We build steel handling equipment. Yarn mills ask us to replace the people who push creel carts of bobbins from the winders to the store.
We need a yarn bobbin transport robot: a driverless stacker that picks up a cart, carries it and sets it down on the floor or on a raised stand.

1. Volume is 300 a year. Aim for a works cost below 24,000 euros.
2. We are steel fabricators. No single forming tool may cost more than 8,000 euros, and assembly is done by fitters, not specialists.
3. The carts are fixed: 740 mm wide, 1,190 mm long, 1,800 mm tall. They are lifted by cross-bearers whose undersides stand 100 mm above the floor. Between the wheel brackets 608 mm is clear. A full cart weighs about 550 kg.
4. Rated load is 1,400 kg with its centre 600 mm from the face it stands against, for heavier carts to come. Lift is 1,600 mm, in no more than 20 s at rated load.
5. The robot is at most 900 mm wide and 2,000 mm long, travels through doors 2,250 mm high, and turns within a radius of 1,350 mm.
6. It weighs at most 850 kg with its battery.
7. It travels at 1.3 m/s or more when empty. Floors slope by up to 2% and have steps of up to 5 mm.
8. It runs 10 hours on a charge at twelve carts an hour, each carried 100 m and lifted fully, with an empty return. The supply is 24 V. It charges itself, or by a lead.
9. It finds its way with a cart aboard, without tracks or wires in the floor.
10. People walk in the same aisles. ISO 3691 and EN 1175 apply.
11. The air carries fibre dust.
12. The battery comes out without a crane.

# The design

## What 1,400 kg at 600 mm asks for

The cart sets the heights. Its bearers are 100 mm up, so everything that goes under them must fit in about 90 mm. Its wheel brackets leave 608 mm, so the forks measure 570 mm across, with 19 mm free at each side.

| Choice | Taken | Rejected, and why |
|---|---|---|
| Carrying the load | Two legs under the forks | Counterbalance: 1,400 kg × 0.6 m = 840 kg m. Beside a 1,190 mm cart, 810 mm of length is left, so the weight sits about 0.4 m from the axle. That needs over 2,000 kg against 850 allowed |
| Mast | Two stages, 800 mm each | Single stage: the upper rollers would climb to 430 + 1,600 = 2,030 mm, so fixed uprights would always stand in the navigation lidar's view to the rear |
| Drive | One steered wheel | Two fixed driven wheels: the load rollers are too low to swivel, so the front must be able to run sideways |
| Cylinders | Two of 40 mm bore at the sides | One of 57 mm in the middle takes the place of the height sensor's wire |

## Rollers that fit under a cart

The drive axle and the bogie pivots are 1,002 mm apart. The load's centre lies 951 mm behind the drive axle, so the legs take 1,400 × 951 / 1,002 = 1,329 kg, plus about 160 kg of the truck. One 80 mm roller a leg would carry 745 kg, but such rollers are rated at 500 kg. Two in a rocking bogie carry about 370 kg each. The bogie rocks 6.6° each way, which lets one roller stand 12 mm above the other.

Each leg is a 105 × 55 mm bar. At its root the stress is 7.3 kN × 747 mm / 52,900 mm³ = 103 MPa.

## Lifting twice as far as the rods

The chains run from the frame over wheels on the rod heads to the carriage, so the forks move twice as far as the rods. With about 115 kg of carriage and 97 kg of inner mast, the rods push 2 × 1,515 × 9.81 + 950 = 30.7 kN. Two 40 mm bores (2,513 mm²) need 122 bar; relief is at 160.

The pump gives 7.5 l/min: 50 mm/s at the rods, 100 mm/s at the forks, 16 s for the full lift. Each port has a burst valve, and a check valve holds the load.

Inner mast and carriage each run on four rollers, 306 mm apart at every height. The load hangs 707 mm behind the chains: (9.7 + 0.3 kN m) / 0.306 m / 2 = about 16 kN a roller, against 95 kN static. Channels of 120 × 65 × 15 mm see only 5.0 kN m / 105,000 mm³ = 48 MPa in bending; the pressure on the roller track governs them. Bronze pads, screwed in or out by a fitter, take up what welding leaves in side play.

With the mast down, the top plate stays 26 mm above the body, and between the uprights 52 mm from its edge, so it traps neither finger nor hand: ISO 3691-1 asks for 25 and 50 mm.

## One wheel that drives, steers and stops

| Axis | Needs | Has |
|---|---|---|
| Traction | 2,150 kg × 9.81 × (0.02 rolling + 0.02 slope) × 0.115 m = 97 N m | 105 N m rated, 280 peak |
| Speed | 1.3 m/s | 2,700 rpm / 21.5 on a 230 mm wheel = 1.5 m/s |
| Steering | 0.7 × 6.5 kN × 25 mm = 114 N m, turning at a standstill with the castors unloaded | 200 N m rated; the reducer allows 140 × 96/26 = 517 |
| Braking | A stop inside the 3 m scanner field | 13 N m × 21.5 = 280 N m, or 2.4 kN: about 1.0 m from 1.5 m/s on the level, 1.2 m down a 2% slope, plus what it rolls before the brake closes, to be measured |

Steering through ±95° lets the truck turn about the middle of its bogies. A slewing bearing carries the unit. Its seat and that of the steering reducer are milled in one set-up in a loose 20 mm deck, which eight M10 screws hold on welded wings. Were the deck welded in, the seams would warp the seats.

Two castors steady the body. Each is rigid to 1.1 kN, then yields 6.4 mm on springs up to 1.7 kN, so a 5 mm step doesn't lift the drive wheel.

## Seeing over the cart

A cart carried with its wheels 50 mm clear reaches 1,850 mm. The navigation lidar's window starts at 1,952 mm, on a post. Two safety scanners at the front corners watch for people, and there are three stop buttons.

## Pieces for a steel shop

The tool limit and the cost aim rule out moulds for a hood over a metre high. Its sheets are laser-cut and bent hot over one form; only the top cover has a vacuum-forming tool.

| Family | Material | Process, and what it asks |
|---|---|---|
| Bulkhead, side frames, carriage, forks | S355 | Laser-cut and welded; the forks are folded from 6 mm |
| Foot bar, leg bars, mast channels | S355 | Sawn stock; foot bar and channels drilled; roller tracks masked from paint |
| Deck | S355 | Laser-cut; seats milled |
| Roller axles, bogie pins | C45 | Turned |
| Ring gear, steering pinion | 42CrMo4 | Turned and hobbed |
| Piston rods | C45 | Turned, ground, hard-chromed |
| Pistons, glands | Ductile iron | Turned |
| Cable pulleys | Acetal | Turned |
| Centre and side covers | ABS, 3 and 4 mm | Laser-cut, bent hot, bonded |
| Electrics plate, lidar plate | Aluminium 5052 | Laser-cut |

Motors, gearbox, brake, bearings, wheels, castors, chains, power pack, battery and controllers are bought.

## Cables that twist and climb

The traction motor's leads are clamped at both ends of a 550 mm loop above the steering axis, which takes the twist. Two carriage cables run over pulleys beside the chain wheels and are kept taut by springs. All the hood's leads meet in one box and part at one connector. The hood, a sealed slewing bearing and the absence of fans limit what fibre dust can reach, though the deck's notches for pipes and cables stay open.

## Building it and getting back in

1. Weld and paint the chassis; fit bogies, castors and deck.
2. Hang the slewing bearing, raise gearbox and wheel from below, add motor and brake from above.
3. Lower in the inner mast, then cylinders and carriage; fit chains and top plate; set the pads.
4. Mount electrics, power pack and battery from the front, then post and hood.

For the battery, the panel, top cover and hood come off. With its plugs pulled, two cradle screws and two clamp screws free it, and it slides onto a trolley by its handles.

## Check against the brief

| Need | Verdict |
|---|---|
| Cost, tool limit | Not costed: pieces and top cover tool must be quoted for 300 a year. Served by laser-cut weldments, hot-bent covers and bought drives. That fitters can assemble it, a first build must show |
| Cart fit | Met where the floor is even: forks 570 mm across, 90 mm high when lowered, which leaves 10 mm under the bearers. A 5 mm step takes half of that, so the buyer must say how even the floor is where carts stand |
| Raised stand | The cart's wheels rise 1,590 mm. The legs need a free way under the stand, over 525 mm wide and 80 mm high: to be asked of the buyer |
| 1,400 kg | Not met yet: the heel welds wouldn't last, as set out below. The rest is estimated above; once the heels are reworked, their welds and the roller tracks are to be tested |
| 1,600 mm in 20 s | Lift met; 16 s calculated, to be tested |
| Width, length | Met: 806 of 900 mm over the side stop buttons; 1,747 of 2,000 mm |
| Door height | Met: 2,012 of 2,250 mm, mast lowered |
| Turning radius | Met: 1,221 of 1,350 mm at the scanner guards |
| 850 kg | Estimated at 680 kg; a sum of the pieces comes nearer 750. To be weighed |
| 1.3 m/s, 2% slope | Empty: met, 1.5 m/s, and 34 of 105 N m even up the slope. At rated load the slope takes 97 of 105 on an assumed rolling resistance: not shown. That resistance must be measured, and the motor's heating worked out for the longest slope |
| 5 mm steps | Within castor and bogie travel, but at rated load only when rolling: from rest, a pair of load rollers needs 2 × 3.65 kN × 19.4 / 35 = 4.0 kN to climb, and the drive gives 2.4 at its peak. After a stop there, the controller backs the truck off 200 mm, if the way behind is clear, and takes the step at 0.3 m/s. That brings 2,150 × 0.3² / 2 = 97 J, and the climb takes 2 × 3.65 kN × 5 mm = 37 J. To be tested |
| 10 hours | About 190 W driving, 70 lifting, 130 for electronics, steering, brake and contactors: 3.9 of 4.3 kWh with carts of 550 kg. A thin margin, to be tested, and too little for ageing or heavier carts: a battery of more than 180 Ah must be sized |
| Charging | Met: side contacts, and a socket for a lead |
| Navigation | Lidar sees over a carried cart; to be tested |
| ISO 3691, EN 1175 | Not met yet; the rest is to be tested. Straight behind the forks only two distance sensors watch, no safety scanner, so backing up is the weak point. Safety-rated detection must cover the full width behind forks and cart, and backing must be slow enough to stop within its field; where it fits is to be worked out |
| Dust | To be tested |
| Battery without a crane | Met: 55 kg, slid off the deck at 337 mm |

The first two points stay open; the other two are trade-offs I accept:

- The legs stand only 390 mm apart. A full cart's centre of gravity is about 1 m above the floor it stands on. With the rated load fully raised, the common one is therefore at about (1,400 × 2.6 + 750 × 0.9) / 2,150 = 2.0 m, and 0.14 m inside the line over which the truck tips. I estimate that it tips sideways on a slope of 0.14 / 2.0 = 7%. A 2% floor and one leg up a 5 mm step (5 / 390 = 1.3%) leave 0.037 × 9.81 = 0.36 m/s² for bends. At 1.5 m/s, with the wheel steered 45°, a bend would take 1.5² / (2 × 1.002) = 1.1 m/s². Above 160 mm of lift the safety controller therefore holds the truck to 0.3 m/s, which takes 0.045. Below that, the common centre of gravity lies at up to (1,400 × 1.15 + 750 × 0.55) / 2,150 = 0.94 m: the truck tips at about 0.14 / 0.94 = 15%, which leaves 1.1 m/s², no more than that bend takes. With the wheel steered beyond 10°, the safety controller therefore allows 1 m/s at most, which takes 1² / (2 × 1.002) = 0.5 m/s²; up to 10°, 1.5 m/s takes 0.4. A tilt test must prove the 7%; if it doesn't, the buyer must be asked for a lower rated load at full lift.
- Under rated load the roller tracks see about 600 MPa of contact pressure, and the heel welds about 230 MPa at their hot spot. Both are estimates, and the rollers' maker must confirm the first for S355. A cracked heel would drop the load. Ten years of 250 days at 120 rated lifts make 300,000 lifts, for which I allow 100 × (2,000,000 / 300,000)^(1/3) / 1.35 = 139 MPa. Thicker ribs alone don't get there: those under the fork's sheet are 12 mm thick and have 5.5 mm to the leg bars, and even with all of that, 230 × 12 / 17.5 = 158 MPa would remain. How sheet, ribs and heel plate must share the load is to be worked out.
- Above about 160 mm of lift, a cart blocks the lidar's view to the rear, so carts travel low.
- One shim must come out over each castor for each millimetre that the drive tyre wears.

Open points, not yet in the model that follows:

- Release waits for the detection behind the forks, the reworked heels, the tilt test, the battery's size and the costing.

design.py (build123d, millimetres) builds the pieces and their assembly, and ends with product, the parts list, where each made piece names the folder of its shop programs. Part 1 of 5:

FILE: design.py
"""Slim driverless stacker for yarn creel carts: 1,400 kg of payload, 1,600 mm of lift, 24 V.

x runs across the vehicle, y from the front face toward the fork tips, z up from the floor.
Lift parts are sized with the forks lowered, and placed raised by MAST_UP and FORKS_UP.
"""
import functools
import math

from build123d import *


SIDES = (-1, 1)
UP, DOWN, FRONT, REAR, LEFT, RIGHT = (0, 0, 1), (0, 0, -1), (0, -1, 0), (0, 1, 0), (-1, 0, 0), (1, 0, 0)
STANDING = (Align.CENTER, Align.CENTER, Align.MIN)
HANGING = (Align.CENTER, Align.CENTER, Align.MAX)
PITCH = {3: 0.5, 4: 0.7, 5: 0.8, 6: 1, 8: 1.25, 10: 1.5, 12: 1.75, 16: 2, 20: 2.5}
CLEAR = {3: 3.4, 4: 4.5, 5: 5.5, 6: 6.6, 8: 9, 10: 11, 12: 13.5}
CAP_HEAD = {3: 5.5, 4: 7, 5: 8.5, 6: 10, 8: 13, 10: 16, 12: 18}
PILOT_PLAY, FINE_PITCH, DRILL_POINT = 0.04, 1.5, math.tan(math.radians(20))

# Body in plan: a flat middle, a slight bow, a round corner and a straight side
HALF_WIDTH, BODY_DEPTH, BODY_TOP = 370, 290, 1250
FRONT_FLAT, BOW_R, BOW_ANGLE, CORNER_R = 130, 1000, 9, 90
BOW_SINE = math.sin(math.radians(BOW_ANGLE))
BLEND = (HALF_WIDTH - FRONT_FLAT - BOW_R * BOW_SINE - CORNER_R * (1 - BOW_SINE)) / math.cos(math.radians(BOW_ANGLE))
PLAN = [(FRONT_FLAT, 0), (BOW_R * math.radians(BOW_ANGLE), BOW_R), (BLEND, 0), (CORNER_R * math.radians(90 - BOW_ANGLE), CORNER_R), (BODY_DEPTH, 0)]
BREAKS = [sum(length for length, _ in PLAN[:k]) for k in range(1, 5)]
SIDE_Y = BOW_R - (BOW_R - CORNER_R) * math.cos(math.radians(BOW_ANGLE)) + BLEND * BOW_SINE
PLAN_END = BREAKS[-1] + BODY_DEPTH - SIDE_Y

# Hood: two grey side covers under a black, waisted centre cover
SIDE_COVER_T, SIDE_COVER_X, SIDE_COVER_Z = 4, 75, 215
CENTRE_COVER_T, CENTRE_COVER_Z, SEAM = 3, 156, 1
WAIST = [(292, 1131), (215, 1078), (138, 1012), (95, 420), (223, 315), (318, 238)]
WAIST_RADII = [250, 50, 60, 400, 110]
STRIP_Z, STRIP_SIZE, SPOT_Z, SPOT_D, LENS_T, LENS_PLAY = 676, (26, 358), 938, 42, 4, 0.5
CORNER_LIGHT_Z, CORNER_LIGHT_H, CORNER_LIGHT_RUN, CORNER_LENS_T = 198, 12, (268, 535), 3
CORNER_SLOT_H, CORNER_SLOT, LED_TAPE, LED_TAPE_RUN = 7, (294, 532), (5, 2), (298, 528)
TAPE_CARRIER, TAPE_CARRIER_RUN, TAPE_LEAD_AT, TAPE_LEAD_D = (24, 3), (275, 543), 303, 4
BADGE_Z, BADGE = 320, (250, 52, 3)
FRONT_STOP_Z, SIDE_STOP, BUTTON_HOLE, FRONT_RING_D, SIDE_RING_D = 1085, (172, 1125), 22.3, 90, 60
RATING_PLATE_AT, RATING_PLATE = (162, 622), (110, 105, 1)
CONTACTS_AT, CONTACTS, CONTACT_BARS, CONTACT_SCREWS = (160, 478), (110, 80, 8), 36, 88
SOCKET_AT, SOCKET, SOCKET_BODY, SOCKET_SCREWS = (172, 898), (56, 92, 9), (36, 54), 74
HOOD_SCREW_Y, HOOD_SCREW_Z, HOOD_WASHER = 230, (300, 740, 1180), (6.4, 18, 1.6)
LIGHT_FRAME_T, LIGHT_FRAME_W, LIGHT_FRAME_Z, LENS_LEDGE = 10, 64, (470, 980), 3
HOOD_RIB_T, HOOD_RIB_W, HOOD_RIB_END, HOOD_RIB_Z = 8, 28, 205, (1060, 1101)
LIGHT_BOARD, LIGHT_BOARD_Z, BOARD_T = (56, 530), 470, 1.6
LIGHT_PLUG_Z = 990
LIGHT_BOARD_SCREWS = [(s * 21, z) for s in SIDES for z in (485, 630, 775, 900)]

# Console: x across, v up the slope, h square to it
SLOPE, CONSOLE_Z = 30, 1135
RISE, RUN = math.tan(math.radians(SLOPE)), math.cos(math.radians(SLOPE))
CONSOLE = Plane((0, 0, CONSOLE_Z), x_dir=RIGHT, z_dir=(0, -RISE, 1))
TOP_COVER_OUT, TOP_COVER_H, TOP_COVER_T, TOP_COVER_BACK, RIM_R, RIM_DRAFT = 4.5, 20, 3.5, 231, 10, 3
BACK_CORNER_R, NOTCH_X, NOTCH_V, NOTCH_R, NOTCH_CORNER_R = 45, 63, 136, 6, 32
RECESS_H, RECESS_TOP, RECESS_FOOT, PANEL_T, PANEL_INSET = 15, 17, 24, 2, 25.5
DISPLAY_AT, DISPLAY, DISPLAY_CASE, DISPLAY_STUDS = (-197, 130), (200, 140, 7), (168, 114, 30), (184, 100)
BUTTONS = {"start": (138, 98), "mode": (205, 98), "key": (272, 98), "reset": (275, 162)}
PANEL_SCREWS = [(s * x, v) for s in SIDES for x, v in ((324, 140), (55, 70))]
CONSOLE_WINDOWS = [(DISPLAY_AT, (198, 126)), ((205, 130), (184, 116))]
CONSOLE_PLATE_T, CONSOLE_NOTCH_V, WINDOW_R, PANEL_HOLE_D = 5, 126, 8, 8
CONSOLE_PLATE_H = RECESS_H - TOP_COVER_T - CONSOLE_PLATE_T

# Post and its head
POST, POST_WALL, POST_R, POST_Y, POST_Z, POST_TOP = (120, 80), 5, 10, 160, 1145, 1842
POST_FLANGE, POST_CABLE_D = (170, 80, 10), 50
POST_SCREWS = [(sx * 74, POST_Y + sy * 24) for sx in SIDES for sy in SIDES]
HEAD_W, HEAD_Y, HEAD_T, GUARD_T, GUARD_H, GUARD_R = 190, (45, 205), 6, 3, 102, 12
LIDAR_Y, LIDAR, LIDAR_WINDOW, LIDAR_SCREW_SPAN = 135, (106, 106, 86), (84, 60), 80
LEVEL_T, LEVEL_GAP, HEAD_CABLE_D, LEVEL_SCREWS = 6, 12, 30, [(-72, 180), (72, 180), (0, 66)]
# Each spring presses the lidar's plate against its screw with 107 N; a screw goes 2 up or down, which is 1 degree, and a nut locks it
LEVEL_SPRING = (7.8, 11, LEVEL_GAP)
LAMP_AT, LAMP, LAMP_TILT, LAMP_BRACKET_T, LAMP_BRACKET_H, LAMP_SCREW_X, LAMP_CABLE_Z = (58, 1795), (88, 52, 56), 30, 3, 30, 22, 1762
LAMP_BRACKET_R, LAMP_CABLE_D, AERIAL_Z = 4, 12, 1690

# Skirt and scanners
SCANNER_AT, SCANNER_D, SCANNER_BODY_H, SCANNER_HOOD_H = (335, 28), 90, 48, 36
SCANNER_SCREWS = [(-18, -20), (-18, 20)]
BROW_Z, BROW_T, BROW_EAR_R, BROW_CABLE = 145, 10, 55, (272, 84)
BASE_GUARD_Z, BASE_GUARD_T, BASE_GUARD_OUT, BASE_EAR_R = 30, 15, 8, 58
SKIRT_Y, SKIRT_T, SKIRT_X, SKIRT_PILLAR_X, SLIT_TOP = 8, 6, 280, 70, 100

# Chassis
BULKHEAD_Y, BULKHEAD_T, FRAME_X, SIDE_FRAME_T, SIDE_FRAME_Y = 250, 15, 358, 8, 215
BULKHEAD_BACK = BULKHEAD_Y + BULKHEAD_T
FRAME_Z, SHELF_T, SHELF_Y = BASE_GUARD_Z + BASE_GUARD_T, 12, 203
FRAME_TOP = BODY_TOP - SHELF_T
ARCH_X, TAB_PLAY = 74, 0.5
GEAR_GUARD, GEAR_GUARD_Z = (192, 185, 2), 260
GEAR_GUARD_SCREWS = [(s * 86, GEAR_GUARD_Z + k * 70) for s in SIDES for k in SIDES]
DECK_Z, DECK_T, DECK_HOLE_D, DECK_RECESS = 317, 20, 184, 2
DECK_TOP = DECK_Z + DECK_T
HOSE_NOTCH_X, LOOM_NOTCH_Y = 116, 150
# The deck is milled as a loose plate and screwed onto two welded wings
DECK_X, DECK_CLAMP_HOLES = (-330, 230), [(s * x, y) for s in SIDES for x, y in ((165, 60), (180, 200))]
WING_X, WING_FOOT, WING_SCREWS, DECK_SCREW_D, DECK_SINK = 195, (135, 208), [(212, 45), (212, 130), (212, 228), (155, 228)], 12, (20, 11)
DECK_SCREWS = [(s * x, y) for s in SIDES for x, y in WING_SCREWS]
RIB_X, RIB_T, POST_SHELF_T = 87, 8, 10
EYE_AT = (338, 232)

# Legs, each with two load rollers in a rocking bogie
LEG_X, LEG_END = 195, 1258
FOOT, FOOT_Z, FOOT_SINK, WIRE_EYE_TAP = (2 * (FRAME_X + SIDE_FRAME_T), 130, 55), 20, 22.6, 16
FOOT_TOP, FOOT_BACK = FOOT_Z + FOOT[2], BULKHEAD_BACK + FOOT[1]
LEG_BAR, LEG_CHEEK_T, LEG_CHEEK_Y, LEG_CHEEK_Z, LEG_NOSE = (105, 645, FOOT[2]), 15, 940, 14, 20
BOGIE_Y, BOGIE_HALF, BOGIE_STOP_D, BOGIE_BUSH_D, ROCKER_H, ROCKER_T = 1142, 52, 32, 23, 48, 15
ROLLER_Y, ROLLER_D, ROLLER_W, ROLLER_HUB_D = [BOGIE_Y + s * BOGIE_HALF for s in SIDES], 80, 70, 62
ROLLER_BEARING, AXLE_GROOVE, SPACER, ROLLER_SHIM = (20, 47, 14), (18, 9), (21, 26), (20, 28, 2)
ROCKER_X, BOGIE_PLAY = ROLLER_W / 2 + ROLLER_SHIM[2], 0.04
AXLE_SCREW_X, PIVOT_SCREW_X = ROCKER_X + ROCKER_T / 2, (LEG_BAR[0] + LEG_CHEEK_T) / 2
BOGIE_SWING = 2 * math.degrees(math.asin((BOGIE_STOP_D - ROLLER_BEARING[0]) / 4 / BOGIE_HALF))

# Sprung castors: each is rigid up to 1.1 kN, then gives 6.4 mm and meets its stop at 1.7 kN, so that the drive wheel keeps its grip over steps and hollows.
# They are shimmed to carry 0.5 kN on a level floor, and a shim is taken out for each 1 mm that the drive tyre wears
CASTOR_AT, CASTOR_D, CASTOR_W, CASTOR_TRAIL, CASTOR_PIVOT_Y, CASTOR_SHIM_T, CASTOR_SHIMS = (255, 160), 100, 36, 36, -45, 1, 4
CASTOR_Z = BROW_Z - CASTOR_SHIMS * CASTOR_SHIM_T
CASTOR_PLATE, CASTOR_HOLES, CASTOR_CROWN, CASTOR_AXLE = (100, 85, 10), (80, 60), -21, CASTOR_D / 2 - CASTOR_Z
CASTOR_ARM_X, CASTOR_ARM_T, CASTOR_FORK_X, CASTOR_FORK_T, CASTOR_PIN_D = 21.1, 5, 26.3, 4, 12
CASTOR_SWING, CASTOR_STOP_R, CASTOR_STOP_ANGLE, CASTOR_STOP_D = (0, 4.5), 32, 45, 10
CASTOR_SPRING, CASTOR_SPRING_X = (12.5, 25, 54), 39

# Steered drive unit
STEER_Y, STEER_RANGE, SWING_R = 140, 95, 130
WHEEL_D, WHEEL_W, RIM_D, WHEEL_DISC, WHEEL_PILOT_D, WHEEL_PCD = 230, 70, 190, (10, 22), 45, 80
AXLE_Z = WHEEL_D / 2
GEARBOX_TOP, COUNTER_X, GEARBOX_PILOT_D, HELICAL_RATIO, BEVEL_RATIO = 268, 62, 90, 3.583, 6
SLEW, SLEW_TRACK_D, SLEW_INNER_PCD, SLEW_OUTER_PCD, SLEW_SINK = (115, 240, 28), 178, 139, 217, 8.6
SLEW_TOP = DECK_Z + DECK_RECESS
SLEW_Z = SLEW_TOP - SLEW[2]
MODULE, RING_TEETH, PINION_TEETH, GEAR_W, BACKLASH, BOSS_D, PILOT_H, RING_RELIEF = 2.5, 96, 26, 20, 0.15, 166, 5, 7
PINION_X = MODULE * (RING_TEETH + PINION_TEETH) / 2
PINION_Z, PINION_H, PINION_HUB_D, PINION_BORE, PINION_KEY, PINION_KEY_L = GEARBOX_TOP + 1, 48, 42, 22, (6, 2.8), 28
PINION_SINK, PINION_WASHER, REDUCER_SHAFT_L, REDUCER_SHAFT_TAP = (32, 11), (8.4, 25, 4), 36, 19
REDUCER_FLANGE, REDUCER_SPIGOT_D, REDUCER_HOLES, REDUCER_RATIO = (80, 80, 8), 70, 60, 50
SENSING_TEETH, SENSING_ANGLE, SENSING_NECK_D, SENSING_EARS, SENSING_FLANGE_T = 18, -45, 20, 58, 4
SENSING_R = MODULE * (RING_TEETH + SENSING_TEETH) / 2
SENSING_AT = (SENSING_R * math.cos(math.radians(SENSING_ANGLE)), STEER_Y + SENSING_R * math.sin(math.radians(SENSING_ANGLE)))
ADAPTER_H, ADAPTER_BORE, ADAPTER_SINK, STOP_PIN_Z, STOP_PIN, STOP_PIN_DEPTH = 44, 70, 17, 28, (16, 50), 26
ADAPTER_SINK_D, ADAPTER_TAP, ADAPTER_VENTS = 15, 22, [(0, s * 46) for s in SIDES]
STOP_ANGLES, STOP_PCD, STOP_PIN_SCREW_X, HOME_SWITCH_X = (73, 287), 208, -73, -120
MOTOR_Z = SLEW_TOP + ADAPTER_H
MOTOR_FLANGE, MOTOR_PCD, MOTOR_SPIGOT_D, MOTOR_D, MOTOR_H, MOTOR_SHAFT = (130, 130, 12), 145, 110, 126, 210, (22, 50)
MOTOR_BOX, MOTOR_BOX_AT, MOTOR_GLAND, MOTOR_GLAND_Y, MOTOR_GLAND_PITCH = (70, 36, 56), (-69, 160), (17, 18), -76, 20
BRAKE_D, BRAKE_H, BRAKE_PCD, BRAKE_BORE, ENCODER_D, ENCODER_H, ENCODER_EARS = 128, 57.4, 112, 19, 58, 32, 70
BRAKE_FLANGE_T, BRAKE_DISC, BRAKE_HUB, BRAKE_GAP = 9, (100, 9), (34, 20), 0.2
BRAKE_KEY_Z = MOTOR_H + BRAKE_FLANGE_T + BRAKE_HUB[1] / 2

# Mast
MAST_UP, STROKE = 30, 800
FORKS_UP = 2 * MAST_UP
MAST_Y, CHANNEL, OUTER_X, INNER_X, OUTER_TOP = 330, (65, 120, 15), FRAME_X + SIDE_FRAME_T, 298, BODY_TOP
MAST_FRONT, INNER_TIP_X = MAST_Y - CHANNEL[1] / 2, INNER_X - CHANNEL[0]
# Right down, the top plate leaves a finger's 25 over body and outer channels, and between the uprights a hand's 50 to the body's edge, ISO 3691-1
FINGER_GAP, TOP_PLATE_SET_BACK = 26, 40
TOP_PLATE_X, TOP_PLATE_T, INNER_TOP = 328, 12, BODY_TOP + FINGER_GAP
PACKER_W, TIE_Z, TIE_T, TIE_Y, TIE_NOTCH, TIE_WINDOW = 30, 80, 10, (280, 396), (74, 369), (48, 68)
INNER_Z = TIE_Z + TIE_T
# In the end of each inner channel, across and from its back: two screws in the corners, and two pins in the flanges that take its twist, 265 N m, with 2.5 kN each
END_SCREWS, END_TAP, END_PINS, END_PIN = [(s * 51, 9) for s in SIDES], 20, [(s * (CHANNEL[1] - CHANNEL[2]) / 2, 53) for s in SIDES], (6, 30)
END_PIN_DEPTH = END_PIN[1] - TOP_PLATE_T + 2
MAST_ROLLER, MAST_ROLLER_TRACK_D, MAST_ROLLER_Z = (40, 89.6, 42), 58, (124, 430)
STUB_L, STUB_SEAT_D, STUB_SEAT_DEPTH, STUB_COLLAR, STUB_SHOULDER = 50.5, 40, 8, (64, 4), (50, 4.5)
# The thrust pads are screwed in or out by 2 to suit the welded mast, with a key through holes in the webs
PAD, PAD_STEM, PAD_SINK, PAD_KEY, PAD_PLAY, KEY_HOLE_Z, KEY_HOLE_D = (30, 6), (20, 18), (31, 6.5), 10, 0.25, 880, 12.5
PAD_REACH = OUTER_X - CHANNEL[2] - INNER_X - PAD_PLAY
LIMIT_X, LIMIT_SWITCH, LIMIT_HOLES = 110, (40, 20, 12), 28

# Cylinders and chains
RAM_AT, BORE, BARREL_D, ROD_D, ROD_PLAY = (175, 340), 40, 50, 32, 0.08  # the chrome takes 0.04 of the play; wheels and chains pass 25 behind the body
BASE_H, BASE_SPIGOT, BASE_PILOT, PORT_Z, PORT_FLAT, PORT_D = 115, 15, (20, 6), 96, 22, 14
PORT_FLAT_W, PORT_DEPTH, OIL_WAY_D, BASE_TAP, VALVE_L, VALVE_HOLE_D, PIPE_D = 24, 17, 8, 28, 82, 30, 8
BARREL_Z = FOOT_TOP + BASE_H
PISTON_Z, PISTON_H, PISTON_THREAD, SEAL, GUIDE_RING = BARREL_Z + BASE_SPIGOT, 40, (16, 18), (30, 7, 16.1), (37, 10, 24)
RETAINER_Z, RETAINER_T, PISTON_TAP, PISTON_POCKET = 5, 4, 25, (20, 2)
GLAND_THREAD, GLAND_NOSE, GLAND_HEAD, WIPER, SPANNER_HOLE = (45, 20), (39, 56), (52, 15), (40, 5, 8), (4, 4, 3.5)
GLAND_SEAT = (42, 52)  # bored true to the honed bore, it centres the gland; only a guide ring touches the rod, 77 from the piston's at full stroke
GLAND_PILOT, GLAND_BORE, ROD_GUIDE, WIPER_MOUTH_D, WIPER_H, GLAND_VENT_D, VENT_DEPTH = (GLAND_SEAT[0] - 0.05, 30), 33, (35, 15, 3), 38, 8, 3, 23.4
BARREL_RELIEF, LEAD_IN_ANGLE, LEAD_IN_D = 6, 20, GLAND_THREAD[0] - FINE_PITCH  # the seal passes clear of the thread, and two cones to ISO 5597 close its lip
LEAD_IN_L = [step / 2 / math.tan(math.radians(LEAD_IN_ANGLE)) for step in (LEAD_IN_D - GLAND_SEAT[0], GLAND_SEAT[0] - BORE)]
GLAND_Z = PISTON_Z + PISTON_H + STROKE
BARREL_L = GLAND_Z + GLAND_NOSE[1] + GLAND_THREAD[1] - BARREL_Z
BREATHER_Z, BREATHER_STEM = BARREL_Z + BARREL_L - VENT_DEPTH, 3  # the stem ends clear of the gland's pilot
CHAIN_HEAD_Z, CHAIN_HEAD, CHAIN_SLOT, CHAIN_HEAD_FLOOR, CHAIN_HEAD_SCREWS = INNER_TOP - 124, (60, 50), 30.2, 18, 45
# The chain head lies on a spherical washer and its seat, DIN 6319, and floats on the rod's spigot
ROD_SPIGOT, ROD_FLOAT, KEEPER_Z, KEEPER_HOLE_D, BALL_SEAT_D, BALL_SEAT_H, BALL_R = (16, 25), 2, 7, 9, 30, 9, 22
CHAIN_SLOT_R, CHAIN_HEAD_TAP, ROD_L = 9, 20, CHAIN_HEAD_Z - BALL_SEAT_H - PISTON_Z - PISTON_H
SHEAVE_Z, CHAIN_R, SHEAVE_D, SHEAVE_TREAD, SHEAVE_W, SHEAVE_BEARING = INNER_TOP - 53, 44, 92, (76, 21), 27, (20, 42, 30)
# DIN 471 by shaft: groove, thickness, lug height, width opposite the gap, plier hole, lug width, gap
CIRCLIPS = {12: (11.5, 1, 3.3, 1.8, 1.7, 3.4, 3.3), 20: (19, 1.2, 4, 2.6, 2, 4, 3.6), 30: (28.6, 1.5, 5, 3.5, 2, 4, 4.2), 40: (37.5, 1.75, 6, 4.4, 2.5, 5, 5)}
PIN_COLLAR, PULLEY_D, PULLEY_BORE, PULLEY_W, PULLEY_GROOVE = (26, 3), 100, 12, 14, (81, 8)  # the top plate, 3 over the rim, keeps the cable in
PULLEY_X = RAM_AT[0] - CHAIN_HEAD[0] / 2 - PIN_COLLAR[1] - PULLEY_W / 2 - 0.15
ANCHOR_Z, ANCHOR_T, ANCHOR_EDGE, LUG_Z, ANCHOR_STUD = 935, 20, 15, 200, 85
ANCHOR_NUT, ANCHOR_TAIL, SPLIT_PIN_Z, SPLIT_PIN_HOLE = (12, 18, 10.8), 34, 7, 3.2  # under its seat an anchor has a nut, a lock nut and a split pin

# Carriage and forks
FORK, FORK_T, FORK_BEND_R, FORK_TOP, FORK_TAPER_L = (180, 1220, 70), 6, 14, 90, 260
CARRIAGE_Y, CARRIAGE_T, CARRIAGE_X, CARRIAGE_Z, LEG_GAP = 400, 20, 290, (FORK_TOP - FORK[2], 480), 58
CHEEK_X, CHEEK_T, CHEEK_FRONT, FORK_RIB_T, HEEL_Y, HEEL_TOP, FORK_RIB_END = 215, 15, MAST_Y - 40, 12, 485, 420, LEG_CHEEK_Y - 10
FORK_FLAT = FORK[0] / 2 - FORK_T - FORK_BEND_R
FORK_L, FORK_ROOT = FORK[1] + FORK_T, HEEL_Y - CARRIAGE_Y - CARRIAGE_T
FORK_WINDOW = (78, 190)  # over the load rollers
FORK_CABLE_D, FORK_CABLE_AT, CARRIAGE_CABLE_D, CARRIAGE_CABLE_X, BROW_CABLE_D = 14, (436, 45), 24, 85, 18
CONDUIT_D, CONDUIT_WALL, CONDUIT_Y, CONDUIT_L, CONDUIT_Z = 10, 2, HEEL_Y + 55, 1000, 62
CONDUIT_X = (FORK[0] - CONDUIT_D) / 2 - FORK_T
NOSE_L, NOSE_H, NOSE_T, NOSE_R, NOSE_ANGLE, TIP_SENSOR, TIP_SENSOR_BACK = 130, 32, 5, 40, 15, (44, 30, 22), 30
NOSE_HALF, TIP_SCREW_X, TIP_SINK_D = FORK[0] / 2 - NOSE_L * math.tan(math.radians(NOSE_ANGLE)), 14, 9.2
DRAW_WIRE_Z, DRAW_WIRE_Y, LOAD_SENSOR_Z, CARRIAGE_CABLE_Z, JUNCTION_AT, JUNCTION_HOLES = 190, CARRIAGE_Y - 34, 125, 130, (-68, 270), 106
LOOM_GUIDE, LOOM_GUIDE_Z, LOOM_GUIDE_HOLES, LOOM_D, LOOM_SPRING, LOOM_CLAMP = (36, 20, 28), 298, 22, 6, (9.6, 12, 65), (18, 10)
LOOM_SLEEVE_D, LOOM_TAKE_UP = 9, 20
PULLEY_R = (PULLEY_GROOVE[0] + LOOM_D) / 2

# Supply and electrics
BATTERY_AT, BATTERY, CRADLE_T, CLAMP_W, CLAMP_T, CLAMP_R, CLAMP_PAD = (-230, 147.5), (195, 205, 560), 10, 70, 3, 4, 3
BATTERY_PLAY, TANK, TANK_Y, TANK_NECK = 1.5, (130, 170, 215), -15, (98, 104)
BATTERY_TOP = DECK_TOP + BATTERY[2]
CLAMP_SCREWS = [(BATTERY_AT[0] + s * 20, BATTERY_TOP + 36) for s in SIDES]
CRADLE_Y, CRADLE_W, CRADLE_SCREW_X, BATTERY_STUDS = BATTERY_AT[1] - BATTERY[1] / 2 - BATTERY_PLAY, 18, 45, [(-82, -20), (-54, -20)]
CRADLE_SCREWS = [(BATTERY_AT[0] + s * CRADLE_SCREW_X, CRADLE_Y - CRADLE_W / 2) for s in SIDES]
PACK_AT, PACK_Y, PACK_HOLES, PACK_BLOCK, PACK_BOLTS, PACK_FLANGE_T = (272, 600), 175, (136, 46), (120, 110, 70), (104, 96), 6
ELECTRICS_T, CASE_FLANGE_T = 6, 3
ELECTRICS_Y = BULKHEAD_Y - ELECTRICS_T
ELECTRICS_OUTLINE = [(-122, 700), (190, 700), (190, 842), (335, 842), (335, 1088), (100, 1088), (100, 1058), (80, 1058), (80, 1102), (-80, 1102), (-80, 1058), (-100, 1058), (-100, 1088),
                     (-335, 1088), (-335, 960), (-122, 960)]
ELECTRICS_SCREWS = [(-108, 714), (176, 714), (-108, 975), (192, 975), (-324, 1076), (327, 1076), (324, 856)]
# name: centre x and z, then width, height and depth of the case
CONTACTOR = (56, 50, 52)
UNITS = {"traction controller": (-35, 795, 130, 130, 55), "steering driver": (115, 795, 70, 110, 34), "main contactor": (-72, 922, *CONTACTOR), "charge contactor": (155, 922, *CONTACTOR),
         "socket contactor": (140, 977, *CONTACTOR),
         "pump contactor": (262, 872, *CONTACTOR), "fuse holder": (42, 922, 110, 56, 32), "steering fuse": (115, 872, 40, 24, 24), "converter": (262, 934, 80, 56, 32), "computer": (-218, 1030, 170, 110, 55),
         "safety controller": (262, 1025, 90, 100, 90), "buzzer": (140, 1030, 44, 44, 26), "terminal strip": (0, 1082, 130, 32, 30)}
FUSE_STUDS = {"battery": (-42, 16), "drive": (-42, -14), "pump": (0, -14), "charge": (42, 16)}
PLUG_X, PLUG_Z, PLUG_HALF, PLUG_POLE_Y, PLUG_SCREWS = 220, 1158, (60, 56, 34), 228, [(-45, -34), (-15, 34)]
HOOD_BOX_AT, HOOD_BOX = (150, 1005), (90, 80, 28)
MOTOR_CLAMP_AT, MOTOR_CLAMP, MOTOR_CLAMP_HOLES, MOTOR_CLAMP_STANDOFF = (5, 877), (88, 20, 20), 76, (5, 100, 8)
MOTOR_LEADS = [(-26, 8), (-14, 8), (-2, 8), (9, 5), (17, 5), (26, 4)]  # place in the clamp and diameter: three phases, two encoder channels, brake
CLIP_W, CLIP_T, CLIP_LINER, CLIP_LINER_W, CLIP_BEND, CLIP_HOLE, CLIP_END = 12, 0.8, 1.5, 14.4, 1.5, 5.3, 6
CLIPS = {4: (11, 3.2, 268), 6: (11.5, 4, 275), 8: (12.5, 4.7, 281)}  # P-clips by size: reach of the screw, the rubber's straight run and its arc
CLIP_WALL, CLIP_LEGS = CLIP_T + CLIP_LINER, 2 * CLIP_T + 0.2
SCANNER_CLIP_Y, SCANNER_CLIP_Z, LIMIT_CLIPS, PIPE_CLIPS = 225, (420, 800), [(-1, 450), (-1, 750), (-1, 1020), (1, 1020)], [(-1, 400), (-1, 600), (1, 400)]
IO_BOARD_AT, IO_BOARD, STANDOFF_H = (5, 1008), (140, 84), 10
IO_BOARD_SCREWS = [(x, s * 37) for x in (-65, 0, 65) for s in SIDES]
IO_PLUGS = {"supply": (46, -33), "hydraulics": (18, -34), "lights": (-24, -34), "can": (-61, 0), "limits": (46, 34), "carriage": (20, 34), "console": (-22, 34)}
LOOM_HOLE_Z, LOOM_HOLE_D, LIMIT_HOLE_AT, LIMIT_HOLE_D, SOUND_HOLE_D = 1100, 16, (60, 1114), 12, 28

# The creel cart that it carries
CART, CART_Y, CART_COLUMNS, CART_ROWS, CART_TOP = (740, 1190, 70), HEEL_Y + 605, (-400, 0, 400), (365, 735, 1105, 1475), 1620
PACKAGE_D, PACKAGE_BORE, PACKAGE_X, PEG_D = 280, 145, (45, 300), 40
CART_BEARER, CART_WHEEL_D, CART_AXLE = (2 * CARRIAGE_X, 60, 80), 160, 100


def at(x, y, z, way=UP, across=None):
    """A place whose own z points the given way."""
    return Plane((x, y, z), x_dir=across or (REAR if way[0] else RIGHT), z_dir=way).location


def both_sides(x, thickness):
    """Places of a left and a right plate that lie along the vehicle, x from its middle."""
    return [Plane.YZ.offset(-x - thickness).location, Plane.YZ.offset(x).location]


def mirrored(half):
    """A closed outline from its right half."""
    return half + [(-x, y) for x, y in reversed(half) if x]


def on_circle(d, count, start=0):
    return [(d / 2 * math.cos(a), d / 2 * math.sin(a)) for a in (math.radians(start + 360 * k / count) for k in range(count))]


def corners(width, height, centre=(0, 0)):
    return [(centre[0] + sx * width / 2, centre[1] + sy * height / 2) for sx in SIDES for sy in SIDES]


def outline(points, radii=None, plane=Plane.XY):
    """A sketch through the points, with the corners rounded that radii names by their number."""
    with BuildSketch(plane) as sketch:
        area = sum(a[0] * b[1] - a[1] * b[0] for a, b in zip(points, points[1:] + points[:1]))
        Polygon(*(points if area > 0 else points[::-1]), align=None)
        for k, radius in (radii or {}).items():
            fillet(sketch.vertices().sort_by_distance((*points[k], 0))[0], radius)
    return sketch.sketch


def turned(points):
    """Half section (radius, height) of a round piece."""
    return outline(points, plane=Plane.XZ)


def on_plan(s, out=0.0):
    """The point s along the body's outline from the middle of the front, set outward by out."""
    x = y = heading = 0.0
    left = abs(s)
    for length, radius in PLAN:
        step = min(left, length)
        if radius:
            x += radius * (math.sin(heading + step / radius) - math.sin(heading))
            y += radius * (math.cos(heading) - math.cos(heading + step / radius))
            heading += step / radius
        else:
            x, y = x + step * math.cos(heading), y + step * math.sin(heading)
        left -= step
    return math.copysign(1, s) * (x + out * math.sin(heading)), y - out * math.cos(heading)


def plan_edges(start, end, out):
    stops = [start, *sorted(s * b for s in SIDES for b in BREAKS if start + 0.01 < s * b < end - 0.01), end]
    trios = [[Vector(on_plan(s, out)) for s in (a, (a + b) / 2, b)] for a, b in zip(stops, stops[1:])]
    return [Edge.make_line(p, r) if ((p + r) / 2 - q).length < 1e-4 else Edge.make_three_point_arc(p, q, r) for p, q, r in trios]


def plan_band(start, end, inner, outer):
    """Section of a sheet that follows the body's outline."""
    ends = [Edge.make_line(on_plan(s, inner), on_plan(s, outer)) for s in (start, end)]
    return Face(Wire(plan_edges(start, end, inner) + plan_edges(start, end, outer) + ends))


def plan_area(out, back):
    """The body's outline, closed at y = back."""
    end = BREAKS[-1] + back - SIDE_Y
    face = Face(Wire([*plan_edges(-end, end, out), Edge.make_line(on_plan(end, out), on_plan(-end, out))]))
    return face if face.normal_at().Z > 0 else -face


def above_slope(lift, out):
    """Upright sections, square to the hood, of all that lies more than lift above the top cover's lower edge."""
    sections = []
    for s in range(-560, 561, 16):
        z = CONSOLE_Z + lift + on_plan(s, out)[1] * RISE
        inner, outer = on_plan(s, -12), on_plan(s, 12)
        sections.append(Face(Wire.make_polygon([(*inner, z), (*outer, z), (*outer, z + 200), (*inner, z + 200)])))
    return sections


def console_ring(inset, h, under=0):
    """The top cover's outline at height h, drawn in by inset, or that far under it; it is notched for the post."""
    out, lean, h = TOP_COVER_OUT - inset, h * RISE, h - under
    side, back, notch_x, notch_v = HALF_WIDTH + out, TOP_COVER_BACK - inset, NOTCH_X + inset, NOTCH_V - inset
    r1, r2, r3, k = BACK_CORNER_R - inset, NOTCH_CORNER_R - inset, NOTCH_R + inset, 1 - math.sqrt(0.5)
    stations = [FRONT_FLAT + 27 * i for i in range(6)] + [BREAKS[1] + (BREAKS[3] - BREAKS[1]) * i / 9 for i in range(10)]
    front = [(x, y / RUN + lean) for x, y in (on_plan(s, out) for s in stations)]
    arcs = [[(side, back - r1), (side - k * r1, back - k * r1), (side - r1, back)],
            [(notch_x + r2, back), (notch_x + k * r2, back - k * r2), (notch_x, back - r2)],
            [(notch_x, notch_v + r3), (notch_x - k * r3, notch_v + k * r3), (notch_x - r3, notch_v)]]
    edges = [Edge.make_line((-x, v, h), (x, v, h)) for x, v in (front[0], arcs[-1][-1])]
    for s in SIDES:
        curves = [[Vector(s * x, v, h) for x, v in points] for points in (front, *arcs)]
        edges.append(Edge.make_spline(curves[0], tangents=[Vector(s, 0, 0), Vector(0, 1, 0)]))
        for before, arc in zip(curves, curves[1:]):
            edges += [Edge.make_line(before[-1], arc[0]), Edge.make_three_point_arc(*arc)]
    face = Face(Wire(edges))
    return face if face.normal_at().Z > 0 else -face


def gear_outline(teeth, phase=0):
    """Involute teeth of 20 degrees, the first one phase of a pitch from +x."""
    pitch_r, pressure = MODULE * teeth / 2, math.radians(20)
    base_r, root_r, tip_r = pitch_r * math.cos(pressure), pitch_r - 1.25 * MODULE, pitch_r + MODULE
    involute = lambda r: math.tan(math.acos(base_r / r)) - math.acos(base_r / r)
    half = lambda r: (math.pi * MODULE / 2 - BACKLASH) / (2 * pitch_r) + involute(pitch_r) - involute(max(r, base_r))
    point = lambda r, a: (r * math.cos(a), r * math.sin(a))
    low = max(root_r, base_r)
    radii, edges = [low, (low + tip_r) / 2, tip_r], []
    for a in (2 * math.pi * (k + phase) / teeth for k in range(teeth)):
        for s in SIDES:
            edges.append(Edge.make_three_point_arc(*(point(r, a + s * half(r)) for r in radii)))
            if low > root_r:
                edges.append(Edge.make_line(point(root_r, a + s * half(low)), point(low, a + s * half(low))))
        edges.append(Edge.make_line(point(tip_r, a - half(tip_r)), point(tip_r, a + half(tip_r))))
        edges.append(Edge.make_line(point(root_r, a + half(low)), point(root_r, a + 2 * math.pi / teeth - half(low))))
    return Face(Wire(edges))


def unit_screws(name):
    """Where an electrical unit's flange is screwed down, from its own centre."""
    width, height = UNITS[name][2:4]
    return corners(width + 12, height - 16) if height > 60 else [(s * (width / 2 + 6), 0) for s in SIDES]


def scanner_place(side):
    return Pos(side * SCANNER_AT[0], SCANNER_AT[1], BROW_Z) * Rot(Z=-90 + side * 45)


SCANNER_HOLES = [tuple((scanner_place(s) * Pos(*p)).position)[:2] for s in SIDES for p in SCANNER_SCREWS]
UNIT_HOLES = [(UNITS[name][0] + x, UNITS[name][1] + z) for name in UNITS for x, z in unit_screws(name)]
LIMIT_SWITCHES = [(-LIMIT_X, TIE_Z + TIE_T / 2), (LIMIT_X, TIE_Z + TIE_T / 2 + STROKE)]
SLEW_INNER_HOLES, SLEW_OUTER_HOLES = [p for k, p in enumerate(on_circle(SLEW_INNER_PCD, 12)) if k % 3], on_circle(SLEW_OUTER_PCD, 12)
LOOM_HOLES, LIMIT_CABLE_HOLES = [(s * PULLEY_X, LOOM_HOLE_Z) for s in SIDES], [(s * LIMIT_HOLE_AT[0], LIMIT_HOLE_AT[1]) for s in SIDES]
PLUG_HOLES = [(s * (PLUG_X + x), PLUG_Z + s * z) for s in SIDES for x, z in PLUG_SCREWS]
CLIP_HOLES = [(s * (x - CLIPS[d][0]), z) for x, d, clips in ((LIMIT_X, 4, LIMIT_CLIPS), (HOSE_NOTCH_X, PIPE_D, PIPE_CLIPS)) for s, z in clips]
TANK_SCREWS = [at(way[0] * TANK_NECK[1] / 2, way[1] * TANK_NECK[1] / 2, -6, way) for way in (LEFT, RIGHT, REAR)]
STOP_HOLES = [on_circle(STOP_PCD, 1, a)[0] for a in STOP_ANGLES]
TOP_SCREWS, TOP_PINS = ([(s * (INNER_X - back), MAST_Y + across) for s in SIDES for across, back in spots] for spots in (END_SCREWS, END_PINS))
HEAD_SCREWS = [(sx * RAM_AT[0] + k * CHAIN_HEAD_SCREWS / 2, RAM_AT[1]) for sx in SIDES for k in SIDES]


# ---- Covers and lights

def make_centre_cover():
    with BuildPart() as cover:
        extrude(plan_band(-PLAN_END, PLAN_END, 0, CENTRE_COVER_T), BODY_TOP - CENTRE_COVER_Z, dir=UP)
        slope = [Pos(Z=-CENTRE_COVER_Z) * section for section in above_slope(-SEAM, TOP_COVER_OUT - TOP_COVER_T / 2)]
        loft(slope, mode=Mode.SUBTRACT)
        for s in SIDES:
            waist = [(s * x, z - CENTRE_COVER_Z) for x, z in WAIST]
            window = waist + [(s * 500, waist[-1][1]), (s * 500, BODY_TOP), (waist[0][0], BODY_TOP)]
            extrude(outline(window, dict(enumerate(WAIST_RADII, 1)), Plane.XZ), BODY_DEPTH + 10, both=True, mode=Mode.SUBTRACT)
            slot = Pos(Z=CORNER_LIGHT_Z - CENTRE_COVER_Z) * plan_band(*sorted(s * end for end in CORNER_SLOT), -5, 10)
            extrude(slot, CORNER_SLOT_H / 2, both=True, mode=Mode.SUBTRACT)
        with BuildSketch(Plane.XZ):
            with Locations((0, STRIP_Z - CENTRE_COVER_Z)):
                SlotOverall(STRIP_SIZE[1] + LENS_PLAY, STRIP_SIZE[0] + LENS_PLAY, rotation=90)
            with Locations((0, SPOT_Z - CENTRE_COVER_Z)):
                Circle((SPOT_D + LENS_PLAY) / 2)
            with Locations((0, FRONT_STOP_Z - CENTRE_COVER_Z)):
                Circle(BUTTON_HOLE / 2)
        extrude(amount=10, both=True, mode=Mode.SUBTRACT)
    return cover.part


@functools.cache
def side_cover_blank():
    """The right side cover with the holes that both sides share."""
    with BuildPart() as cover:
        extrude(Pos(Z=SIDE_COVER_Z) * plan_band(SIDE_COVER_X, PLAN_END, -SIDE_COVER_T, 0), BODY_TOP - SIDE_COVER_Z, dir=UP)
        loft(above_slope(-SEAM / 2, 0), mode=Mode.SUBTRACT)
        with BuildSketch(Plane.YZ.offset(HALF_WIDTH)):
            with Locations(SIDE_STOP):
                Circle(BUTTON_HOLE / 2)
            with Locations(*[(HOOD_SCREW_Y, z) for z in HOOD_SCREW_Z]):
                SlotOverall(11, 7.5, rotation=90)  # the plastic grows more than the frame
        extrude(amount=10, both=True, mode=Mode.SUBTRACT)
    return cover.part


def make_right_cover():
    with BuildPart() as cover:
        add(side_cover_blank())
        with BuildSketch(Plane.YZ.offset(HALF_WIDTH)):
            with Locations(SOCKET_AT):
                RectangleRounded(SOCKET_BODY[0] + 1, SOCKET_BODY[1] + 1, 3)
                with GridLocations(0, SOCKET_SCREWS, 1, 2):
                    Circle(CLEAR[5] / 2)
        extrude(amount=10, both=True, mode=Mode.SUBTRACT)
    return cover.part


def make_left_cover():
    with BuildPart() as cover:
        add(side_cover_blank().mirror(Plane.YZ))
        with BuildSketch(Plane.YZ.offset(-HALF_WIDTH)):
            with Locations(CONTACTS_AT):
                with GridLocations(0, CONTACT_BARS, 1, 2):
                    Circle(9)
                with GridLocations(CONTACT_SCREWS, 0, 2, 1):
                    Circle(CLEAR[5] / 2)
        extrude(amount=10, both=True, mode=Mode.SUBTRACT)
    return cover.part


def top_cover_rings(wall):
    """Outlines from the lower edge up round the rim, for the outside (wall 0) or the inside."""
    upright, draft = TOP_COVER_H - RIM_R, math.tan(math.radians(RIM_DRAFT))
    skirt = [console_ring(wall + h * draft, h) for h in (-upright, -upright / 2, 0, upright / 2)]
    turns = [(math.cos(a), math.sin(a)) for a in map(math.radians, (0, 28, 56))] + [(0.1, 1)]
    return skirt + [console_ring(upright * draft + RIM_R - (RIM_R - wall) * cos, upright + RIM_R * sin, wall * sin) for cos, sin in turns]


def recess_rings(wall):
    lean = wall * 0.32
    return [console_ring(RECESS_FOOT - lean, RECESS_H, wall), console_ring(RECESS_TOP - lean - 1.4, TOP_COVER_H + 1, wall)]


@functools.cache
def top_cover_room():
    """The room under the top cover, which is the shape of its forming tool."""
    with BuildPart() as room:
        loft(top_cover_rings(TOP_COVER_T))
        loft(recess_rings(TOP_COVER_T), ruled=True, mode=Mode.SUBTRACT)
    return room.part


def make_top_cover():
    with BuildPart() as cover:
        loft(top_cover_rings(0))
        loft(recess_rings(0), ruled=True, mode=Mode.SUBTRACT)
        split(bisect_by=Plane.XY)
        add(top_cover_room(), mode=Mode.SUBTRACT)
        with BuildSketch(Plane.XY.offset(RECESS_H)):
            for centre, size in CONSOLE_WINDOWS:
                with Locations(centre):
                    RectangleRounded(*size, WINDOW_R)
            with Locations(*PANEL_SCREWS):
                Circle(PANEL_HOLE_D / 2)
        extrude(amount=-2 * TOP_COVER_T, mode=Mode.SUBTRACT)
    return cover.part


def make_control_panel():
    with BuildPart() as panel:
        extrude(Pos(Z=-RECESS_H) * console_ring(PANEL_INSET, RECESS_H), PANEL_T, dir=UP)
        with BuildSketch():
            with Locations(DISPLAY_AT):
                RectangleRounded(DISPLAY_CASE[0] + 2, DISPLAY_CASE[1] + 2, 3)
            for points, d in ((corners(*DISPLAY_STUDS, DISPLAY_AT), CLEAR[4]), (BUTTONS.values(), BUTTON_HOLE), (PANEL_SCREWS, CLEAR[5] + 0.5)):
                with Locations(*points):
                    Circle(d / 2)
        extrude(amount=PANEL_T, mode=Mode.SUBTRACT)
    return panel.part


def make_strip_lens():
    with BuildPart() as lens:
        with BuildSketch():
            SlotOverall(STRIP_SIZE[1], STRIP_SIZE[0], rotation=90)
        extrude(amount=LENS_T)
    return lens.part


def make_round_lens():
    with BuildPart() as lens:
        Cylinder(SPOT_D / 2, LENS_T, align=STANDING)
    return lens.part


def make_corner_lens():
    with BuildPart() as lens:
        extrude(plan_band(*CORNER_LIGHT_RUN, CENTRE_COVER_T, CENTRE_COVER_T + CORNER_LENS_T), CORNER_LIGHT_H / 2, both=True)
    return lens.part


def make_tape_carrier():  # it backs the cover's slot, and holds the LED tape in it, facing the lens
    height, thickness = TAPE_CARRIER
    inner, outer = (Vector(on_plan(TAPE_LEAD_AT, out)) for out in (-thickness, 0))
    with BuildPart() as carrier:
        extrude(plan_band(*TAPE_CARRIER_RUN, -thickness, 0), height / 2, both=True)
        with Locations(at(*outer, outer - inner, UP)):
            Cylinder(TAPE_LEAD_D / 2, 4 * thickness, mode=Mode.SUBTRACT)
    return carrier.part


def make_light_frame():
    low, high = LIGHT_FRAME_Z
    with BuildPart() as frame:
        with BuildSketch():
            with Locations((0, (low + high) / 2)):
                RectangleRounded(LIGHT_FRAME_W, high - low, 6)
            with Locations((0, STRIP_Z)):
                SlotOverall(STRIP_SIZE[1] - 2 * LENS_LEDGE, STRIP_SIZE[0] - 2 * LENS_LEDGE, rotation=90, mode=Mode.SUBTRACT)
            with Locations((0, SPOT_Z)):
                Circle(SPOT_D / 2 - LENS_LEDGE, mode=Mode.SUBTRACT)
        extrude(amount=LIGHT_FRAME_T)
        with Locations(*LIGHT_BOARD_SCREWS):
            Hole(1.15)  # pilots for thread-forming screws
    return frame.part


def make_hood_rib():
    end = BREAKS[-1] + HOOD_RIB_END - SIDE_Y
    with BuildPart() as rib:
        extrude(plan_band(-end, end, -SIDE_COVER_T - HOOD_RIB_W, -SIDE_COVER_T), HOOD_RIB_T, dir=UP)
        Box(2 * (SIDE_COVER_X - 1), HOOD_RIB_W, HOOD_RIB_T, align=(Align.CENTER, Align.MIN, Align.MIN))
    return rib.part


def make_light_board():
    with BuildPart() as board:
        with Locations((0, LIGHT_BOARD_Z + LIGHT_BOARD[1] / 2)):
            Box(*LIGHT_BOARD, BOARD_T, align=STANDING)
        with Locations(*LIGHT_BOARD_SCREWS):
            Hole(1.6)
    return board.part


def make_badge():
    with BuildPart() as badge:
        with BuildSketch():
            RectangleRounded(*BADGE[:2], 16)
        extrude(amount=BADGE[2])
    return badge.part


def make_rating_plate():
    with BuildPart() as plate:
        with BuildSketch():
            RectangleRounded(*RATING_PLATE[:2], 5)
        extrude(amount=RATING_PLATE[2])
    return plate.part


# ---- Chassis

def make_bulkhead():
    half = [(0, DECK_TOP + TAB_PLAY), (ARCH_X, DECK_TOP + TAB_PLAY), (ARCH_X, FRAME_Z), (FRAME_X, FRAME_Z), (FRAME_X, FRAME_TOP)]
    with BuildPart() as plate:
        extrude(outline(mirrored(half[1:])), BULKHEAD_T)
        with Locations(*[(s * RAM_AT[0], FOOT_TOP + PORT_Z) for s in SIDES]):
            Hole(VALVE_HOLE_D / 2)
        with Locations(*LOOM_HOLES):
            Hole(LOOM_HOLE_D / 2)  # M16 x 1.5 for cable glands, EN 60423
        with Locations(*LIMIT_CABLE_HOLES):
            Hole(LIMIT_HOLE_D / 2)
        with Locations(*PLUG_HOLES, *CLIP_HOLES):
            Hole(5 / 2)
        with Locations(UNITS["buzzer"][:2]):
            Hole(SOUND_HOLE_D / 2)  # the buzzer sounds out toward the mast
        with Locations(*corners(*PACK_HOLES, PACK_AT), *CLAMP_SCREWS):
            Hole(8 / 2)
        with Locations(*ELECTRICS_SCREWS, *GEAR_GUARD_SCREWS):
            Hole(6 / 2)
        with Locations(*[(x + s * LIMIT_HOLES / 2, z) for x, z in LIMIT_SWITCHES for s in SIDES]):
            Hole(4 / 2)
    return plate.part


def make_gear_guard():
    with BuildPart() as guard:
        with BuildSketch():
            with Locations((0, GEAR_GUARD_Z)):
                RectangleRounded(*GEAR_GUARD[:2], 8)
        extrude(amount=GEAR_GUARD[2])
        with Locations(*GEAR_GUARD_SCREWS):
            Hole(7 / 2)
    return guard.part

def make_side_frame():
    front = math.ceil(SIDE_Y)
    points = [(SIDE_FRAME_Y, FRAME_Z), (BULKHEAD_BACK, FRAME_Z), (BULKHEAD_BACK, FOOT_TOP), (MAST_FRONT, FOOT_TOP), (MAST_FRONT, FRAME_TOP), (SIDE_FRAME_Y, FRAME_TOP),
              (SIDE_FRAME_Y, DECK_TOP + 60), (SIDE_FRAME_Y - 60, DECK_TOP), (front, DECK_TOP), (front, SLIT_TOP), (SIDE_FRAME_Y, SLIT_TOP)]
    with BuildPart() as plate:
        extrude(outline(points, {10: 12}), SIDE_FRAME_T)  # its back edge butts on the outer channel, flush with the web
        with Locations(*[(HOOD_SCREW_Y, z) for z in HOOD_SCREW_Z]):
            Hole(6 / 2)
        with Locations(*[(SCANNER_CLIP_Y + CLIPS[LOOM_D][0], z) for z in SCANNER_CLIP_Z]):
            Hole(5 / 2)
    return plate.part


def eared(out, ear_r, back):
    """The body's outline, flared into an ear over or under each scanner."""
    with BuildSketch() as sketch:
        add(plan_area(out, back))
        for s in SIDES:
            centre, ends = Vector(s * SCANNER_AT[0], SCANNER_AT[1]), []
            for foot, turn in ((Vector(on_plan(s * 180, out - 1)), s), (Vector(s * (HALF_WIDTH + out - 1), SIDE_Y), -s)):
                angle = math.degrees(math.acos(ear_r / (foot - centre).length))
                ends += [foot, centre + (foot - centre).normalized().rotate(Axis.Z, turn * angle) * ear_r]
            add(outline([(p.X, p.Y) for p in (ends[0], ends[1], ends[3], ends[2])]))
            with Locations(centre):
                Circle(ear_r)
    return sketch.sketch


def make_brow_plate():
    with BuildPart() as plate:
        extrude(eared(CENTRE_COVER_T, BROW_EAR_R, BULKHEAD_Y), BROW_T)
        with BuildSketch():
            with Locations((0, STEER_Y)):
                Circle(SWING_R)
            with Locations((PINION_X, STEER_Y)):
                Circle(REDUCER_SPIGOT_D / 2 + 3)  # the way to the steering pinion's screw
            with Locations(*[(s * (FRAME_X + 20), math.ceil(SIDE_Y) - TAB_PLAY) for s in SIDES]):
                Rectangle(40, BULKHEAD_Y, align=(Align.CENTER, Align.MIN))
            with Locations(*[(s * BROW_CABLE[0], BROW_CABLE[1]) for s in SIDES]):
                Circle(BROW_CABLE_D / 2)
        extrude(amount=BROW_T, mode=Mode.SUBTRACT)
        with Locations(*[p for s in SIDES for p in corners(*CASTOR_HOLES, (s * CASTOR_AT[0], CASTOR_AT[1]))]):
            Hole(CLEAR[8] / 2)
        with Locations(*SCANNER_HOLES):
            Hole(CLEAR[5] / 2)
    return plate.part


def make_base_guard():
    opening = mirrored([(240, 36), (FRAME_X, 105), (FRAME_X, BODY_DEPTH)])
    with BuildPart() as plate:
        extrude(eared(BASE_GUARD_OUT, BASE_EAR_R, BULKHEAD_BACK), BASE_GUARD_T)
        extrude(outline(opening, {0: 30, 1: 30, 4: 30, 5: 30}), BASE_GUARD_T, mode=Mode.SUBTRACT)
        with Locations((0, STEER_Y)):
            Hole(SWING_R)
    return plate.part


def make_front_skirt():
    half = [(SKIRT_PILLAR_X, FRAME_Z), (SKIRT_PILLAR_X, SLIT_TOP), (SKIRT_X, SLIT_TOP), (SKIRT_X, BROW_Z)]
    with BuildPart() as plate:
        extrude(outline(mirrored(half), {1: 15, 6: 15}), SKIRT_T)
    return plate.part


def make_deck():
    with BuildPart() as deck:
        with BuildSketch():
            add(plan_area(FRAME_X - HALF_WIDTH, BULKHEAD_Y))
            with Locations((sum(DECK_X) / 2, 0)):
                Rectangle(DECK_X[1] - DECK_X[0], 2 * BODY_DEPTH, mode=Mode.INTERSECT)
            with Locations((0, BULKHEAD_Y)):
                Rectangle(2 * (ARCH_X - TAB_PLAY), 2 * BULKHEAD_T)
            with Locations(*[(s * HOSE_NOTCH_X, BULKHEAD_Y) for s in SIDES]):
                RectangleRounded(30, 60, 10, mode=Mode.SUBTRACT)
            with Locations((SENSING_AT[0], 0)):
                SlotCenterToCenter(2 * SENSING_AT[1], SENSING_NECK_D + 1, rotation=90, mode=Mode.SUBTRACT)
        extrude(amount=DECK_T)
        with Locations(*[(SENSING_AT[0] + s * SENSING_EARS / 2, SENSING_AT[1]) for s in SIDES]):
            Hole(4 / 2)
        with Locations(*CRADLE_SCREWS):
            Hole(6 / 2)
        with Locations(*[(x, y, DECK_T) for x, y in DECK_SCREWS]):
            CounterBoreHole(DECK_SCREW_D / 2, DECK_SINK[0] / 2, DECK_SINK[1])
        with Locations(*DECK_CLAMP_HOLES):
            Hole(CLEAR[8] / 2)
        with Locations((0, STEER_Y)):
            Cylinder(SLEW[1] / 2 + PILOT_PLAY, DECK_RECESS, align=STANDING, mode=Mode.SUBTRACT)
            Hole(DECK_HOLE_D / 2)
            with Locations(*SLEW_OUTER_HOLES):
                Hole(8 / 2)
            with Locations(*STOP_HOLES):
                Hole(12 / 2)
            with Locations((PINION_X, 0)):
                Hole(REDUCER_SPIGOT_D / 2)
                with GridLocations(REDUCER_HOLES, REDUCER_HOLES, 2, 2):
                    Hole(6 / 2)
            with Locations(*[(HOME_SWITCH_X, s * LIMIT_HOLES / 2) for s in SIDES]):
                Hole(4 / 2)
    return deck.part


def make_deck_wing():
    with BuildPart() as wing:
        with BuildSketch():
            add(plan_area(FRAME_X - HALF_WIDTH, BULKHEAD_Y))
            ledge = [(WING_X, 0), (HALF_WIDTH, 0), (HALF_WIDTH, BULKHEAD_Y), (WING_FOOT[0], BULKHEAD_Y), WING_FOOT, (WING_X, WING_FOOT[1])]
            add(outline(ledge, {4: 10, 5: 20}), mode=Mode.INTERSECT)
            with Locations((FRAME_X, LOOM_NOTCH_Y)):
                RectangleRounded(52, 40, 10, mode=Mode.SUBTRACT)
        extrude(amount=DECK_T / 2, both=True)
        with Locations(*WING_SCREWS):
            Hole(10 / 2)
    return wing.part


def make_castor_shim():
    with BuildPart() as shim:
        with BuildSketch():
            RectangleRounded(*CASTOR_PLATE[:2], 8)
        extrude(amount=CASTOR_SHIM_T)
        with GridLocations(*CASTOR_HOLES, 2, 2):
            Hole(CLEAR[8] / 2)
    return shim.part


def make_top_shelf():
    horn_r = BACK_CORNER_R + 3
    horn = (HALF_WIDTH + TOP_COVER_OUT - BACK_CORNER_R, SHELF_Y - horn_r)
    edge = FRAME_X + SIDE_FRAME_T
    with BuildPart() as shelf:
        with BuildSketch():
            with Locations((0, SHELF_Y - 12)):
                Rectangle(2 * edge, BULKHEAD_BACK - SHELF_Y + 12, align=(Align.CENTER, Align.MIN))
            with Locations((0, horn[1])):
                SlotCenterToCenter(2 * horn[0], 2 * horn_r, mode=Mode.SUBTRACT)
        extrude(amount=SHELF_T)
        with Locations(*[(s * EYE_AT[0], EYE_AT[1]) for s in SIDES]):
            Hole(12 / 2)
    return shelf.part


def make_console_rib():
    under = CONSOLE_Z + CONSOLE_PLATE_H / RUN
    points = [(50, under + 50 * RISE), ((FRAME_TOP - under) / RISE, FRAME_TOP), (BULKHEAD_Y, FRAME_TOP), (BULKHEAD_Y, 1064), (100, 1115), (50, 1145)]
    with BuildPart() as rib:
        extrude(outline(points), RIB_T)
        with Locations((225, 1185)):
            Hole(16)
    return rib.part


def make_post_shelf():
    with BuildPart() as shelf:
        extrude(outline(mirrored([(RIB_X, 112), (RIB_X, BULKHEAD_Y)])), POST_SHELF_T)
        with Locations((0, POST_Y)):
            Hole(POST_CABLE_D / 2)
        with Locations(*POST_SCREWS):
            Hole(8 / 2)
    return shelf.part


def make_console_plate():
    half = [(200, 28), (300, 46), (345, 90), (345, 190), (325, 210), (RIB_X, 210), (RIB_X, CONSOLE_NOTCH_V)]
    with BuildPart() as plate:
        extrude(outline(mirrored(half)), CONSOLE_PLATE_T)
        with BuildSketch():
            for centre, size in CONSOLE_WINDOWS:
                with Locations(centre):
                    RectangleRounded(*size, WINDOW_R)
        extrude(amount=CONSOLE_PLATE_T, mode=Mode.SUBTRACT)
        with Locations(*PANEL_SCREWS):
            Hole(5 / 2)
    return plate.part


def make_battery_cradle():
    x = BATTERY[0] / 2 + BATTERY_PLAY
    with BuildPart() as cradle:
        extrude(outline(mirrored([(x - 20, -CRADLE_W), (x + 11, 6), (x + 11, 40), (x, 40), (x, 0)])), CRADLE_T)
        with Locations(*[(s * CRADLE_SCREW_X, -CRADLE_W / 2) for s in SIDES]):
            Hole(CLEAR[6] / 2)
    return cradle.part
